**Background**

Sheet-metal shops that run thick turret punch presses cut many oblong holes, 31.5 by 12 mm. They need the complete upper tool for the B station: a punch with its guide, lifted in and out as one unit and resharpened in their own toolroom. We expect to sell 3,000 a year.

**Goals**

- Cut mild steel with a shear strength up to 350 N/mm², from 1 mm thick to the press's limit of 6.35 mm, at several hundred hits a minute.
- Pass at least 2 mm into the die, and take no harm if the ram is set 2 mm too deep.
- Never touch the die. For 1 mm sheet its opening is only 0.15 mm larger than the punch in total.
- Come free of the sheet on every hit. Allow 5% of the cutting force for this.
- At rest, keep the cutting edge at least 0.5 mm behind the face that meets the sheet.
- Allow at least 1.5 mm of resharpening in all, with the working length restored each time.
- Open by hand for sharpening and cleaning. Hand tools are allowed only for resetting the length.
- Cost no more than 150 euros to make.

**Constraints**

- Turret bore: takes a guide ground to 47.82 to 47.83 mm.
- Turret key: 4.76 mm wide, standing 3 mm into the bore and reaching 60 mm up from the tool's lower face. The tool must go in at any quarter turn.
- Lifters: carry a flange 59.5 mm across and 6.35 mm thick. Its upper face lies 114.5 mm above the tool's lower face.
- Height from struck face to lower face: 209 mm when new. Nothing above the flange may be wider than the flange.
- Sharpening fixtures take a punch 207.5 mm long when new.
- Mass: 3 kg at most, for lifting in one hand.
- Surroundings: oil mist, slivers and shock.

## Design

**What the hole asks of the tool**

The oblong's edge is 2 × 19.5 + π × 12 = 76.7 mm long. At 6.35 mm and 350 N/mm² it takes 76.7 × 6.35 × 350 = 170 kN to cut. Five per cent of that, 8.5 kN, should pull the punch out again. The working stroke is 1 mm of recess, 6.4 mm of sheet and 3 mm in the die: 10.4 mm.

**1. The spring goes above the turret**

Stripping needs a strong spring, so its room comes first. Inside the guide, the key slots limit a spring to about 38 mm outside. Round a 26 mm stem that leaves 5.5 mm wire, which gives π × 5.5³ × 920 / (8 × 32.5) = 1.8 kN at 920 MPa. Above the flange there is 94.5 mm of height and almost the full 59.5 mm of width, so the spring stands there, round the stem.

**2. One coil, worked to its limit**

The coil is 56.5 mm outside, of 10.5 mm chrome-silicon wire, with 3.4 active turns. With G = 81,500 MPa its rate is 81,500 × 10.5⁴ / (8 × 46³ × 3.4) = 374 N/mm. It is 81 mm long free and 75 mm fitted, so it holds 2.2 kN at rest and 6.1 kN after 10.4 mm. It closes at 5.4 × 10.5 = 56.7 mm, after 18.3 mm of stroke. There the wire sees 920 MPa uncorrected, 57% of its 1,620 MPa strength. A longer free length would make it set.

The alternative is a stack of eighteen disc springs, 56 × 28.5 × 3 mm. It would give 6 to 7 kN with the point right through the thickest sheet, where the coil gives 5.0 kN. That still misses 8.5 kN. The stack weighs 0.77 kg against about 0.5 kg, which takes the tool to its 3 kg limit, and it adds 17 pieces to the price. The coil stays, and the shortfall is reported below.

**3. The preload stays trapped when the guide comes off**

If the spring sat directly on the guide, removing the guide would release 2.2 kN towards the user. A separate collar takes the spring instead, and the punch's shoulder stops the collar. The guide only snaps over an O-ring on the collar, behind a 39.4 mm lip. Spring, collar and head stay on the punch during sharpening. In work, the collar's flange bears on the guide, directly under the wire.

**4. All the force passes through one thread**

The punch is one piece of M2, hardened to 60 HRC throughout. Its M26 × 1.5 stem ends 0.5 mm below the struck face, so the ram hits only the head.

- Thread: about 29 mm engaged when new, 27 mm when fully reground. Shear at the pitch line is then 170,000 / (π × 25 × 26.8 / 2) = 162 MPa.
- Thread relief, 23.8 mm across: 170,000 / 445 = 382 MPa. It has a 2 mm radius, because a fully hard stem tolerates no sharp notch. The peak at its root is estimated at 820 MPa.
- Point: 170,000 / 340 = 500 MPa at the face, less its centre hole.
- Struck ring, 27 to 40 mm across: 250 MPa, on 42CrMo4 at 45 HRC.

The thread also resets the length, by 1.5 mm a turn. A lock nut would take its height from the spring, so a radial M8 set screw locks the head. Its brass tip beds into the thread and spares the crests.

**5. Keeping the oblong square to its die**

The punch's body is 31.73 mm across and 74.5 mm long, in a honed 31.75 mm bore. With both within 0.005 mm, the play is 0.01 to 0.03 mm. A 4.76 mm dowel, pressed into the punch, runs in a 4.79 mm keyway. A solid key on the punch would mean turning the whole body from bar over 37 mm across. The dowel is bought.

Outside, four 4.79 mm slots give the four quarter turns. Their flared mouths find the key. Keyway and one slot lie back to back with 1.8 mm between them. A window joins them, through which oil reaches the turret bore.

**6. A stripper plate that fingers can release**

The sheet meets a separate D2 plate, 7.5 mm thick and 1 mm proud of the guide. Its opening leaves 0.1 mm a side round the point. Screws in the end face have no room: the guide's end wall is about 4.6 mm, and an M3 cap head is 5.5 mm across. A split ring of square wire springs 0.5 mm into the guide. Pinching its two tabs sinks it into the plate's deeper groove, and both lift out.

**Making them at 3,000 a year**

- Guide, 16MnCr5: turn from bar, mill slots and window, broach the keyway right through, case-harden, grind, hone. It needs a grinding relief at the flange and slots that run out in the cutter's radius.
- Punch, M2: turn against a centre, mill the point, harden once, then grind body, pin hole and point. It needs centre holes and round grooves.
- Head, 42CrMo4: turn, knurl, mill flats, drill, thread last, harden. The screw hole enters square to a flat.
- Collar, 42CrMo4: turn in two set-ups, harden, blacken. Fits are loose enough to need no grinding.
- Plate, D2: turn, rough the opening, harden, grind, then wire-erode the opening, which must therefore run straight through.
- Spring: coil, grind the ends, peen, preset.
- Ring: bend in one plane, wider than it sits.
- Bought: dowel 3/16 × 1/2 in, M8 × 12 brass-tipped set screw with locking patch, O-ring 36 × 2 mm.

**Putting one together**

1. Press the dowel to the floor of its hole.
2. Roll the O-ring onto the collar, and slide the collar down the stem to the shoulder.
3. Add the spring. Screw the head down to length, which preloads it.
4. Tighten the set screw.
5. Oil the punch, line up the dowel, and push the guide on until it snaps.
6. Put the ring round the plate, pinch the tabs, and set both into the guide.
7. Check length and recess, and stroke the tool once.

**Does it meet the brief?**

- Cutting 1 to 6.35 mm: met on the static stresses above. M2 at 60 HRC withstands over 2,000 MPa in compression, and 42CrMo4 at 45 HRC yields above 1,200 MPa. Endurance at several hundred hits a minute is to be tested.
- Into the die by 2 mm: met, 3 mm.
- Ram 2 mm too deep: met. That takes 12.4 mm of the 18.3 mm at which the spring closes. The point's blend reaches the plate only after 18.5 mm, or 16.5 mm once the punch is fully reground and shimmed.
- Clear of the die in 1 mm sheet: to be tested in the turret. Play and tilt move the point by 0.015 + 0.03 × 30 / 74.5 = 0.027 mm, and key and dowel add about 0.015 mm. With the bore's own error the tool uses about 0.05 mm of the 0.075 mm a side.
- Stripping at 5%: missed above 2.7 mm. At 6.35 mm the spring gives 13.35 × 374 = 5.0 kN, or 2.9%. Thick sheet therefore needs oil, generous die clearance and the point's 0.2° back taper. These can't be counted on for the missing 3.5 kN, so I ask the buyer: may this tool be sold for sheet up to 2 mm only, where the spring's 9 × 374 = 3.4 kN leaves a quarter over the 2.7 kN needed, or may it weigh more than 3 kg, for a disc stack with more preload that has yet to be worked out?
- Edge behind the face: met, 1 mm against 0.5 mm.
- Resharpening: met, 2 mm against 1.5 mm; the head turns back as far.
- Opening by hand: to be tested. Estimates are 100 N for the guide and 20 N for the ring.
- Turret bore, key, lifters and fixtures: met. The guide is 47.82 to 47.83 mm. Its slots are 4.79 mm wide and 3.2 mm deep, at full depth for 67.7 mm; the key needs 4.76, 3 and 60 mm. The flange is 59.5 × 6.35 mm and its upper face 114.5 mm above the lower face. The punch is 207.5 mm long.
- Height and width: met, 209 mm, and 59 mm at the head, under the flange's 59.5 mm.
- Mass: met, 2.72 kg of 3 kg.
- Oil mist, slivers and shock: not shown. NBR stands oil, but slivers can enter the open slots and window. Tests must show that the keyway stays free and that O-ring, locking ring and set screw hold.
- Cost of 150 euros: not costed. The single coil, the one-piece punch, the snap-on guide and the bought small parts serve it, but a costing at 3,000 a year is due before release.

Still to settle before release:

- In the thickest sheet the spring's corrected stress swings from about 310 to 845 MPa, so in steady heavy work it is a wear part. Its life in hits has to be worked out, and an interval set for changing it.
- After 2 mm of grinding, the preload falls to 1.5 kN and the recess grows to 3 mm, unless a 2 mm shim goes between shoulder and collar. That shim isn't in the model yet and must be added.
- The head has no end stop; backed off too far, it unscrews. The spring is slack after 6 mm, with about 23 mm of thread still engaged, but the head needs a mark for its 2 mm limit.
- The plate has only 1.55 mm of wall between its groove and the ends of the opening. The stress there under 6.1 kN off centre has yet to be calculated.

**Thick sheet can hold the point fast**

The model that follows still has the single coil; neither answer to my question is worked into it. Until the buyer has chosen and that answer is worked in, the tool can't be released.

design.py (build123d, millimetres) builds the pieces and their assembly, and ends with product, the parts list, where each made piece names the folder of its shop programs. Its other words: bodies: what moves as one, the first standing still; joins: how the copies of a body hold; joints: a tree, each at 0 in the pose drawn; after: joints that move first; holds_by: the pair that keeps a setting, or hand, or load; flexible: thin and springy; stops: copies that meet at the end of a range; springs: their two ends; order: each copy with the way it comes from, and how far; show: about six seconds of the product at work; comes_out: pulls right out; part_of: the larger machine; in_place: wound, tied or threaded where it sits; yearly: how many are made in a year; spec: the ratings, loads, sizes and flows of such a product; tolerances: datums, sizes and fits that matter, by piece.

FILE: design.py
"""Thick turret punch and guide assembly, B station (1-1/4 in), with an oblong point. It stands on its head."""
import math

from build123d import *


EDGE = 0.5  # broken edges
FINE = 0.005  # plus or minus, on the ground faces that line the point up with the die

# Guide; z = 0 is the flange's outer face
GUIDE_D = 47.82  # thick turret B station bore
GUIDE_L = 113.5
BORE_D = 31.75  # 1-1/4 in
FLANGE_D, FLANGE_T = 59.5, 6.35  # rests on the turret's lifters
RELIEF_D, RELIEF_L, RELIEF_R = 47.3, 4.5, 0.8  # grinding relief at the flange
NOSE_D, NOSE_L, NOSE_R = 47.3, 6, 1  # lead into the turret
END_D, END_DROP = 42, 1  # the end face is flat to here, then falls away
SLOTS = 4  # evenly spaced
SLOT_W = 4.79  # takes the thick turret's 4.76 (3/16 in) key
SLOT_L = 80
SLOT_FLOOR = 20.7  # from the axis
RUNOUT_R = 25  # the slot's floor runs out in this arc
MOUTH_W, MOUTH_L = 6.35, 16
FLARE_W, FLARE_R = 10, 15
NOTCH_W, NOTCH_DEPTH, NOTCH_ANGLE = 15.5, 5, 45  # room to pinch the ring's tabs
KEYWAY_R = 18.9  # the key pin's way, as wide as a slot, runs right through the bore
WINDOW_FROM, WINDOW_TO = 38, 95  # one slot is cut through into the keyway
RECESS_D, RECESS_DEPTH = 50.4, 2  # takes the collar's flange
SOCKET_D, SOCKET_DEPTH = 40, 9.5  # takes the collar's O-ring
LIP_D, LIP_L, LIP_RAMP = 39.4, 0.5, 1  # the O-ring snaps in behind this lip; about 100 N pulls the guide off
LEAD_L, LEAD_STEP = 1.5, 0.6  # lead-in for the O-ring
SEAT_D = 38.1  # 1-1/2 in stripper plate seat

# Punch; z = 0 is the stem's end
PUNCH_L = 207.5  # thick turret standard length
BODY_D = BORE_D - 0.02  # 0.01 to 0.03 of play in the honed bore
STEM_D, PITCH, THREAD_L = 26, 1.5, 35  # M26 x 1.5
THREAD_CHAMFER = 1.2
NECK_D, NECK_R = 23.8, 2  # round relief in which the thread ends
ROOT_R = 1  # under the shoulder
POINT_L, POINT_W = 31.5, 12  # within the 31.75 circle of a turret die B
STRAIGHT, BLEND_R = 25, 5  # the blend stays clear of the plate even with the spring closed
BACK_TAPER = 0.2  # degrees a side, ground on the point to ease stripping; under 0.1 deep, it is drawn parallel
OIL_GROOVES, OIL_R, OIL_DEPTH = (15, 55), 1, 0.6  # from the shoulder
CENTRE_D, CENTRE_ANGLE = 3, 60  # centre holes
PIN_D, PIN_L = 4.76, 12.7  # 3/16 x 1/2 in dowel
PIN_AT, PIN_CHAMFER = 172, 0.3  # along the punch; at both ends of the pin
PIN_HOLE_D, PIN_HOLE_DEPTH = 4.74, 10  # jig-ground for the press fit; its floor sets the pin's height
PIN_SINK_D = 5.5  # leads the pin in
POINT_SUNK = 1  # behind the plate's face
WORK_STROKE = POINT_SUNK + 6.4 + 3  # through the thickest sheet and into the die
REGRIND = 2  # the head gives this back after sharpening; a shim as thick on the shoulder restores recess and preload
STROKE = 13  # the most that the ram is set to; nothing meets until the spring closes, over 5 further on

# Stripper plate and locking ring
PLATE_D, PLATE_PROUD, PLATE_EDGE = SEAT_D - 0.05, 1, 0.3
PLATE_T = 7.5
LAND_D, BACK_D = 37.6, 36.6  # the rim tapers behind the groove, so that a tilted plate doesn't wedge
OPENING_PLAY = 0.2  # round the point
OPENING_LEAD = 1  # chamfer at the back, by which the point turns the plate into line
RING_WIRE, RING_BELOW = 1.5, PLATE_T / 2  # square wire, midway up the rim: it latches with the plate either way up
RING_GROOVE_W = RING_WIRE + 0.3
RING_GROOVE_D = SEAT_D + 1  # in the guide
RING_R = (RING_GROOVE_D - RING_WIRE) / 2
PLATE_GROOVE_D = 34.8  # swallows the pinched ring
TAB_Y, TAB_END, TAB_R = 4.8, 22.8, 3

# Spring and collar
SPRING_D, SPRING_WIRE, SPRING_L = 56.5, 10.5, 75
SPRING_COILS = 3.4
SPRING_FREE = 81  # 2.2 kN at rest, 6.1 kN at the end of the working stroke; any longer, it would set when closed
SPRING_ANGLE = 80  # where the wire starts on the head
BOSS_D = SPRING_D - 2 * SPRING_WIRE - 1  # centres the spring at both ends
BOSS_CHAMFER = 1
COLLAR_D, COLLAR_T, COLLAR_BOSS = RECESS_D - 0.4, 2.5, 6
SPIGOT_D, SPIGOT_L = LIP_D - 0.2, 7
COLLAR_BORE = STEM_D + 0.3
ORING_BORE, ORING_CORD = 36, 2
ORING_ROOT, ORING_GROOVE_W, ORING_AT = 36.5, 2.7, 6.3  # squeezed by 12% in the socket and 28% under the lip

# Head; z = 0 is the striking face
HEAD_D, HEAD_H = 59, 19
HEAD_BOSS = 12
STRIKE_D, CONE_H = 40, 4.5
BAND_D = 58  # plain bands on both sides of the knurl
KNURL_FROM, KNURL_TO = 7, 15.5
KNURL_TEETH, KNURL_DEPTH, KNURL_ANGLE = 120, 0.4, 30  # diamond knurl; its grooves are drawn straight
FLATS = 55  # across two flats for an ISO 272 spanner
HEAD_ANGLE = 72
SCREW_D, SCREW_L, SCREW_AT = 8, 12, 11  # M8 x 12 set screw
SCREW_KEY, SCREW_SOCKET, SCREW_PITCH, SCREW_CHAMFER = 4, 5, 1.25, 0.75
TIP_D, TIP_OUT, TIP_IN = 3.8, 1.9, 1.7  # its brass tip beds into the stem's thread and spares the crests

# Heights in the assembly, and what follows from them
COLLAR_Z = HEAD_H + SPRING_L
GUIDE_Z = COLLAR_Z + COLLAR_T - RECESS_DEPTH
FACE_Z = GUIDE_Z + GUIDE_L + PLATE_PROUD
STEM_SUNK = FACE_Z - POINT_SUNK - PUNCH_L  # the stem ends just below the striking face
SHOULDER = COLLAR_Z + COLLAR_T + SPIGOT_L - STEM_SUNK
POINT_FROM = PUNCH_L - STRAIGHT - BLEND_R
SEAT_AT = GUIDE_L + PLATE_PROUD - PLATE_T
RING_AT = GUIDE_L + PLATE_PROUD - RING_BELOW
LIP_AT = RECESS_DEPTH + LEAD_L
FLARE_L = math.sqrt(FLARE_R**2 - (FLARE_R - (FLARE_W - MOUTH_W) / 2) ** 2)
RUNOUT_AT = GUIDE_L - SLOT_L + math.sqrt(RUNOUT_R**2 - (RUNOUT_R - GUIDE_D / 2 + SLOT_FLOOR) ** 2)
CENTRE_DEPTH = CENTRE_D / 2 / math.tan(math.radians(CENTRE_ANGLE / 2))
TAB_FROM = math.sqrt((RING_R + TAB_R) ** 2 - (TAB_Y + TAB_R) ** 2)
RING_GAP = math.degrees(math.atan2(TAB_Y + TAB_R, TAB_FROM))  # half the ring's opening
UP = (Align.CENTER, Align.CENTER, Align.MIN)


def corners(sketch, *points):
    """The corners of a sketch that lie at these points."""
    return [sketch.vertices().sort_by_distance(point)[0] for point in points]


def make_guide():
    """The key pin's window faces +x."""
    r, relief, lip = GUIDE_D / 2, RELIEF_D / 2, LIP_D / 2
    with BuildPart() as key_slot:
        with BuildSketch(Plane.XZ):
            with Locations((SLOT_FLOOR + RUNOUT_R, RUNOUT_AT + GUIDE_L / 2)):
                SlotCenterToCenter(GUIDE_L, 2 * RUNOUT_R, rotation=90)
        extrude(amount=SLOT_W / 2, both=True)
        with BuildSketch(Plane.YZ.offset(SLOT_FLOOR)):
            with BuildLine():
                CenterArc((0, GUIDE_L - MOUTH_L), MOUTH_W / 2, -90, 90)
                Line((MOUTH_W / 2, GUIDE_L - MOUTH_L), (MOUTH_W / 2, GUIDE_L - FLARE_L))
                RadiusArc((MOUTH_W / 2, GUIDE_L - FLARE_L), (FLARE_W / 2, GUIDE_L), FLARE_R)
                Line((FLARE_W / 2, GUIDE_L), (0, GUIDE_L))
                mirror(about=Plane.YZ)
            make_face()
        extrude(amount=r)
    with BuildPart() as guide:
        with BuildSketch(Plane.XZ) as wall:
            Polygon((RECESS_D / 2, 0), (FLANGE_D / 2, 0), (FLANGE_D / 2, FLANGE_T), (relief, FLANGE_T),
                    (relief, FLANGE_T + RELIEF_L - EDGE), (r, FLANGE_T + RELIEF_L), (r, GUIDE_L - NOSE_L),
                    (NOSE_D / 2, GUIDE_L - END_DROP), (END_D / 2, GUIDE_L), (SEAT_D / 2, GUIDE_L), (SEAT_D / 2, SEAT_AT), (BORE_D / 2, SEAT_AT),
                    (BORE_D / 2, SOCKET_DEPTH), (SOCKET_D / 2, SOCKET_DEPTH), (SOCKET_D / 2, LIP_AT + LIP_L + LIP_RAMP),
                    (lip, LIP_AT + LIP_L), (lip, LIP_AT), (lip + LEAD_STEP, RECESS_DEPTH), (RECESS_D / 2, RECESS_DEPTH), align=None)
            chamfer(corners(wall, (FLANGE_D / 2, 0), (FLANGE_D / 2, FLANGE_T), (BORE_D / 2, SOCKET_DEPTH)), EDGE)
            fillet(corners(wall, (relief, FLANGE_T)), RELIEF_R)
            fillet(corners(wall, (NOSE_D / 2, GUIDE_L)), NOSE_R)
        revolve()
        with Locations((0, 0, RING_AT)):
            Cylinder(RING_GROOVE_D / 2, RING_GROOVE_W, mode=Mode.SUBTRACT)
        with PolarLocations(0, SLOTS):
            add(key_slot.part, mode=Mode.SUBTRACT)
        with BuildSketch(Plane.YZ):  # window
            with Locations((0, (WINDOW_FROM + WINDOW_TO) / 2)):
                SlotCenterToCenter(WINDOW_TO - WINDOW_FROM, SLOT_W, rotation=90)
        extrude(amount=r, mode=Mode.SUBTRACT)
        Box(KEYWAY_R, SLOT_W, SEAT_AT, align=(Align.MIN, Align.CENTER, Align.MIN), mode=Mode.SUBTRACT)
        with Locations(Location((0, 0, GUIDE_L), NOTCH_ANGLE)):
            Box(r, NOTCH_W, NOTCH_DEPTH, align=(Align.MIN, Align.CENTER, Align.MAX), mode=Mode.SUBTRACT)
    return guide.part


def make_punch():
    """The key pin and the point's long axis lie along +x."""
    r, stem = BODY_D / 2, STEM_D / 2
    with BuildPart() as point:
        Cylinder(BODY_D, POINT_FROM, align=UP)
        with BuildSketch(Plane.XY.offset(POINT_FROM)):
            SlotOverall(POINT_L, POINT_W)
        extrude(amount=STRAIGHT + BLEND_R)
        fillet(point.faces().filter_by(Plane.XY).sort_by(Axis.Z)[1].inner_wires()[0].edges(), BLEND_R)
    with BuildPart() as punch:
        with BuildSketch(Plane.XZ) as blank:
            Polygon((CENTRE_D / 2, 0), (stem, 0), (stem, SHOULDER), (r, SHOULDER), (r, PUNCH_L), (CENTRE_D / 2, PUNCH_L),
                    (0, PUNCH_L - CENTRE_DEPTH), (0, CENTRE_DEPTH), align=None)
            chamfer(corners(blank, (stem, 0)), THREAD_CHAMFER)
            chamfer(corners(blank, (r, SHOULDER)), EDGE)
            fillet(corners(blank, (stem, SHOULDER)), ROOT_R)
            with Locations([(r + OIL_R - OIL_DEPTH, SHOULDER + z) for z in OIL_GROOVES]):
                Circle(OIL_R, mode=Mode.SUBTRACT)
            with Locations((NECK_D / 2 + NECK_R, THREAD_L)):
                Circle(NECK_R, mode=Mode.SUBTRACT)
        revolve()
        add(point.part, mode=Mode.INTERSECT)
        with Locations(Plane((r, 0, PIN_AT), z_dir=(1, 0, 0))):
            CounterSinkHole(PIN_HOLE_D / 2, PIN_SINK_D / 2, PIN_HOLE_DEPTH, 90)
    return punch.part


def make_stripper_plate():
    """z = 0 is the face on the guide's shoulder."""
    r, root, back, front = PLATE_D / 2, PLATE_GROOVE_D / 2, RING_BELOW - RING_GROOVE_W / 2, RING_BELOW + RING_GROOVE_W / 2
    with BuildPart() as plate:
        with BuildSketch(Plane.XZ) as section:
            Polygon((0, 0), (BACK_D / 2, 0), (LAND_D / 2, back), (root, back), (root, front), (r, front), (r, PLATE_T),
                    (0, PLATE_T), align=None)
            chamfer(corners(section, (r, PLATE_T)), PLATE_EDGE)
        revolve()
        with BuildSketch():
            SlotOverall(POINT_L + OPENING_PLAY, POINT_W + OPENING_PLAY)
        extrude(amount=PLATE_T, mode=Mode.SUBTRACT)
        chamfer(plate.faces().sort_by(Axis.Z)[0].inner_wires()[0].edges(), OPENING_LEAD)
    return plate.part


def make_locking_ring():
    """The tabs point to +x."""
    with BuildPart() as ring:
        with BuildLine() as path:
            tab = Line((TAB_END, TAB_Y), (TAB_FROM, TAB_Y))
            knee = JernArc(tab @ 1, tab % 1, TAB_R, RING_GAP - 90)
            hoop = JernArc(knee @ 1, knee % 1, RING_R, 360 - 2 * RING_GAP)
            knee = JernArc(hoop @ 1, hoop % 1, TAB_R, RING_GAP - 90)
            Line(knee @ 1, (TAB_END, -TAB_Y))
        with BuildSketch(Plane(tab @ 0, z_dir=tab % 0)):
            Rectangle(RING_WIRE, RING_WIRE)
        sweep(path=path.line)
    return ring.part


def make_spring_collar():
    """z = 0 is the spring's seat."""
    bore, end = COLLAR_BORE / 2, COLLAR_T + SPIGOT_L
    with BuildPart() as collar:
        with BuildSketch(Plane.XZ) as section:
            Polygon((bore, -COLLAR_BOSS), (BOSS_D / 2, -COLLAR_BOSS), (BOSS_D / 2, 0), (COLLAR_D / 2, 0),
                    (COLLAR_D / 2, COLLAR_T), (SPIGOT_D / 2, COLLAR_T), (SPIGOT_D / 2, end), (bore, end), align=None)
            chamfer(corners(section, (BOSS_D / 2, -COLLAR_BOSS), (bore, end)), BOSS_CHAMFER)
            chamfer(corners(section, (bore, -COLLAR_BOSS), (SPIGOT_D / 2, end), (COLLAR_D / 2, COLLAR_T)), EDGE)
            with Locations((ORING_ROOT / 2, ORING_AT)):
                Rectangle(ORING_CORD, ORING_GROOVE_W, align=(Align.MIN, Align.CENTER), mode=Mode.SUBTRACT)
        revolve()
    return collar.part


def make_punch_head():
    """The flats face +x and -x; the set screw goes in from +x."""
    bore, band, top = STEM_D / 2, BAND_D / 2, HEAD_H + HEAD_BOSS
    with BuildPart() as head:
        with BuildSketch(Plane.XZ) as section:
            Polygon((bore, 0), (STRIKE_D / 2, 0), (band, CONE_H), (band, KNURL_FROM - EDGE), (HEAD_D / 2, KNURL_FROM),
                    (HEAD_D / 2, KNURL_TO), (band, KNURL_TO + EDGE), (band, HEAD_H), (BOSS_D / 2, HEAD_H),
                    (BOSS_D / 2, top), (bore, top), align=None)
            chamfer(corners(section, (band, HEAD_H), (bore, 0), (bore, top)), EDGE)
            chamfer(corners(section, (BOSS_D / 2, top)), BOSS_CHAMFER)
        revolve()
        Box(FLATS, 2 * HEAD_D, top, align=UP, mode=Mode.INTERSECT)
        with PolarLocations(HEAD_D / 2 - KNURL_DEPTH, KNURL_TEETH), Locations((0, 0, (KNURL_FROM + KNURL_TO) / 2)):
            for hand in (1, -1):
                Box(1, 1, HEAD_H, (hand * KNURL_ANGLE, 0, -45), (Align.MIN, Align.MIN, Align.CENTER), Mode.SUBTRACT)
        with Locations(Plane((FLATS / 2, 0, SCREW_AT), z_dir=(1, 0, 0))):
            Hole(SCREW_D / 2, FLATS / 2)
    return head.part


def make_stripping_spring():
    with BuildPart() as spring:
        Cylinder(SPRING_D / 2, SPRING_L, align=UP)
        Hole(SPRING_D / 2 - SPRING_WIRE)
    return spring.part


def make_key_pin():
    with BuildPart() as pin:
        Cylinder(PIN_D / 2, PIN_L, align=UP)
        chamfer(pin.edges().filter_by(GeomType.CIRCLE), PIN_CHAMFER)
    return pin.part


def make_set_screw():
    """z = 0 is the end of its tip."""
    with BuildPart() as screw:
        with Locations((0, 0, TIP_OUT)):
            Cylinder(SCREW_D / 2, SCREW_L - TIP_OUT, align=UP)
            chamfer(screw.edges().filter_by(GeomType.CIRCLE), SCREW_CHAMFER)
            Cylinder(TIP_D / 2, TIP_IN, align=UP, mode=Mode.SUBTRACT)
        with BuildSketch(Plane.XY.offset(SCREW_L)):
            RegularPolygon(SCREW_KEY / 2, 6, major_radius=False)
        extrude(amount=-SCREW_SOCKET, mode=Mode.SUBTRACT)
    return screw.part


def make_set_screw_tip():
    with BuildPart() as tip:
        Cylinder(TIP_D / 2, TIP_OUT + TIP_IN, align=UP)
    return tip.part


def make_o_ring():
    with BuildPart() as o_ring:
        Torus((ORING_BORE + ORING_CORD) / 2, ORING_CORD / 2)
    return o_ring.part


KEYED = Rot(Z=180)
SCREW_WAY = Vector(1, 0, 0).rotate(Axis.Z, HEAD_ANGLE)
SCREW_TIP = SCREW_WAY * STEM_D / 2 + (0, 0, SCREW_AT)
SCREW_NAME = f"set screw with brass tip M{SCREW_D} x {SCREW_L}, socket {SCREW_KEY}, nylon locking patch"
SLOT_FLANKS = [Vector((SLOT_FLOOR + GUIDE_D / 2) / 2, side * SLOT_W / 2, GUIDE_L / 2).rotate(Axis.Z, k * 360 / SLOTS)
               for k in range(SLOTS) for side in (1, -1)]

if __name__ == "__main__":
    assembly = Compound(children=[
        Rot(Z=HEAD_ANGLE) * make_punch_head(),  # Punch head-1
        Location(Plane(SCREW_TIP, z_dir=SCREW_WAY)) * make_set_screw(),  # Set screw-1
        Location(Plane(SCREW_TIP, z_dir=SCREW_WAY)) * make_set_screw_tip(),  # Set screw tip-1
        Location((0, 0, HEAD_H), SPRING_ANGLE) * make_stripping_spring(),  # Stripping spring-1
        KEYED * Pos(Z=STEM_SUNK) * make_punch(),  # Punch-1
        KEYED * Pos(BODY_D / 2 - PIN_HOLE_DEPTH, 0, STEM_SUNK + PIN_AT) * Rot(Y=90) * make_key_pin(),  # Key pin-1
        Pos(Z=COLLAR_Z) * make_spring_collar(),  # Spring collar-1
        Pos(Z=COLLAR_Z + ORING_AT) * make_o_ring(),  # O-ring-1
        KEYED * Pos(Z=GUIDE_Z) * make_guide(),  # Guide-1
        Pos(Z=GUIDE_Z + SEAT_AT) * make_stripper_plate(),  # Stripper plate-1
        KEYED * Location((0, 0, GUIDE_Z + RING_AT), NOTCH_ANGLE) * make_locking_ring(),  # Locking ring-1
    ])

product = {
    "name": "Thick turret punch and guide assembly, B station, oblong point",
    "yearly": 3000,
    "part_of": "CNC turret punch press",
    "pieces": {
        "Guide": {"folder": "guide", "material": "case-hardening steel 16MnCr5", "finish": "ground steel"},
        "Punch": {"folder": "punch", "material": "high-speed steel M2", "finish": "ground steel",
                  "threads": [{"male": True, "d": STEM_D, "pitch": PITCH, "from": [0, 0, 0], "to": [0, 0, THREAD_L]}]},
        "Punch head": {"folder": "punch_head", "material": "alloy steel 42CrMo4", "finish": "steel",
                       "threads": [{"male": False, "d": STEM_D, "pitch": PITCH, "from": [0, 0, 0], "to": [0, 0, HEAD_H + HEAD_BOSS]}]},
        "Stripper plate": {"folder": "stripper_plate", "material": "tool steel D2", "finish": "ground steel"},
        "Locking ring": {"folder": "locking_ring", "material": "spring steel", "finish": "steel", "flexible": True},
        "Spring collar": {"folder": "spring_collar", "material": "alloy steel 42CrMo4", "finish": "blackened steel"},
        # Its wire is chrome-silicon, peened and preset
        "Stripping spring": {"folder": "stripping_spring", "material": "spring steel", "finish": "steel"},
        "Key pin": {"bought": "hardened dowel pin 3/16 x 1/2 in", "material": "hardened steel, 60 HRC", "finish": "ground steel", "grams": 1.8},
        "Set screw": {"bought": SCREW_NAME, "material": "steel, 45H", "finish": "blackened steel", "grams": 2.5,
                      "threads": [{"male": True, "d": SCREW_D, "pitch": SCREW_PITCH, "from": [0, 0, TIP_OUT], "to": [0, 0, SCREW_L]}]},
        "Set screw tip": {"bought": SCREW_NAME, "material": "brass", "finish": "brass", "grams": 0.35},
        "O-ring": {"bought": f"ORING {ORING_BORE}x{ORING_CORD}", "material": "rubber NBR"},
    },
    "tolerances": {
        "Guide": {"datums": [[0, RELIEF_D / 2, RECESS_DEPTH], [0, BORE_D / 2, GUIDE_L / 2], SLOT_FLANKS[0]],
                  "features": [{"at": [0, BORE_D / 2, GUIDE_L / 2], "size": [-FINE, FINE]},
                               {"at": [0, GUIDE_D / 2, (GUIDE_L - SLOT_L) / 2], "size": [0, 2 * FINE], "position": 2 * FINE},
                               *[{"at": flank, "place": FINE} for flank in SLOT_FLANKS]]},
        "Punch": {"datums": [[0, BODY_D / 2 - 2 * EDGE, SHOULDER], [0, BODY_D / 2, PIN_AT]],
                  "features": [{"at": [0, BODY_D / 2, SHOULDER + z + 2 * OIL_R], "size": [-FINE, FINE]} for z in (0, *OIL_GROOVES)]},
    },
    "bodies": {
        "head": ["Punch head-1"],
        "screw": ["Set screw-1", "Set screw tip-1"],
        "punch": ["Punch-1", "Stripping spring-1", "Key pin-1"],  # the spring lies free round the stem, between head and collar
        "guide": ["Guide-1", "Spring collar-1", "O-ring-1", "Stripper plate-1", "Locking ring-1"],
    },
    "joins": [
        ["Key pin-1", "Punch-1", "press"],
        ["O-ring-1", "Guide-1", "snap"],
        ["Locking ring-1", "Guide-1", "snap"],  # it has no ramp: pinched by its tabs, it goes in and springs out
    ],
    "joints": [
        {"name": "lock", "type": "screw", "on": "head", "moves": "screw", "at": SCREW_TIP, "axis": SCREW_WAY,
         "pitch": SCREW_PITCH, "range": [0, 360 * (FLATS - STEM_D) / 2 / SCREW_PITCH], "comes_out": True},
        # The range of setting. It has no stop: beyond it the spring goes slack and the head screws right off
        {"name": "length", "type": "screw", "on": "head", "moves": "punch", "at": [0, 0, 0], "axis": [0, 0, 1],
         "pitch": PITCH, "range": [0, 360 * REGRIND / PITCH], "after": {"lock": 360}, "holds_by": ["Set screw tip-1", "Punch-1"]},
        {"name": "stroke", "type": "slide", "on": "punch", "moves": "guide", "at": [0, 0, GUIDE_Z], "axis": [0, 0, -1],
         "range": [0, STROKE]},
    ],
    "stops": [{"joint": "stroke", "at": 0, "between": ["Spring collar-1", "Punch-1"]}],
    "springs": [{"copy": "Stripping spring-1", "from": ["head", [0, 0, HEAD_H]], "to": ["guide", [0, 0, COLLAR_Z]]}],
    "order": [
        {"put": ["Punch-1"]},
        {"put": ["Key pin-1"], "from": [-1, 0, 0], "travel": 20},
        {"group": "collar", "steps": [{"put": ["Spring collar-1"]}, {"put": ["O-ring-1"], "from": [0, 0, 1], "travel": 10}]},
        {"put": ["@collar"], "from": [0, 0, -1], "travel": 110},
        {"put": ["Stripping spring-1"], "from": [0, 0, -1], "travel": 100},
        {"put": ["Punch head-1"], "from": [0, 0, -1], "travel": 35},  # screwed on; its last turns preload the spring
        {"put": ["Set screw-1", "Set screw tip-1"], "from": SCREW_WAY, "travel": 25},
        {"put": ["Guide-1"], "from": [0, 0, 1], "travel": 120},
        {"group": "stripper", "steps": [{"put": ["Stripper plate-1"]}, {"put": ["Locking ring-1"], "in_place": "opened"}]},
        {"put": ["@stripper"], "from": [0, 0, 1], "travel": 12},  # with the tabs pinched
    ],
    "show": [{"move": {"stroke": s}, "seconds": t} for t in (1.5, 0.9, 0.6) for s in (WORK_STROKE, 0)],
    "spec": {
        "size": [FLANGE_D, FLANGE_D, FACE_Z],
        "grams": 2720,
        "mates": [["Guide-1", "thick turret B guide 47.82"], ["Guide-1", "turret key slot 4.76"], ["Punch-1", "thick turret B punch"]],
        "loads": [{"on": "Punch-1", "newtons": 170000, "way": [0, 0, -1], "at": [0, 0, STEM_SUNK + PUNCH_L]},
                  {"on": "Stripper plate-1", "newtons": 6100, "way": [0, 0, -1], "at": [0, POINT_W, FACE_Z]}],
    },
}
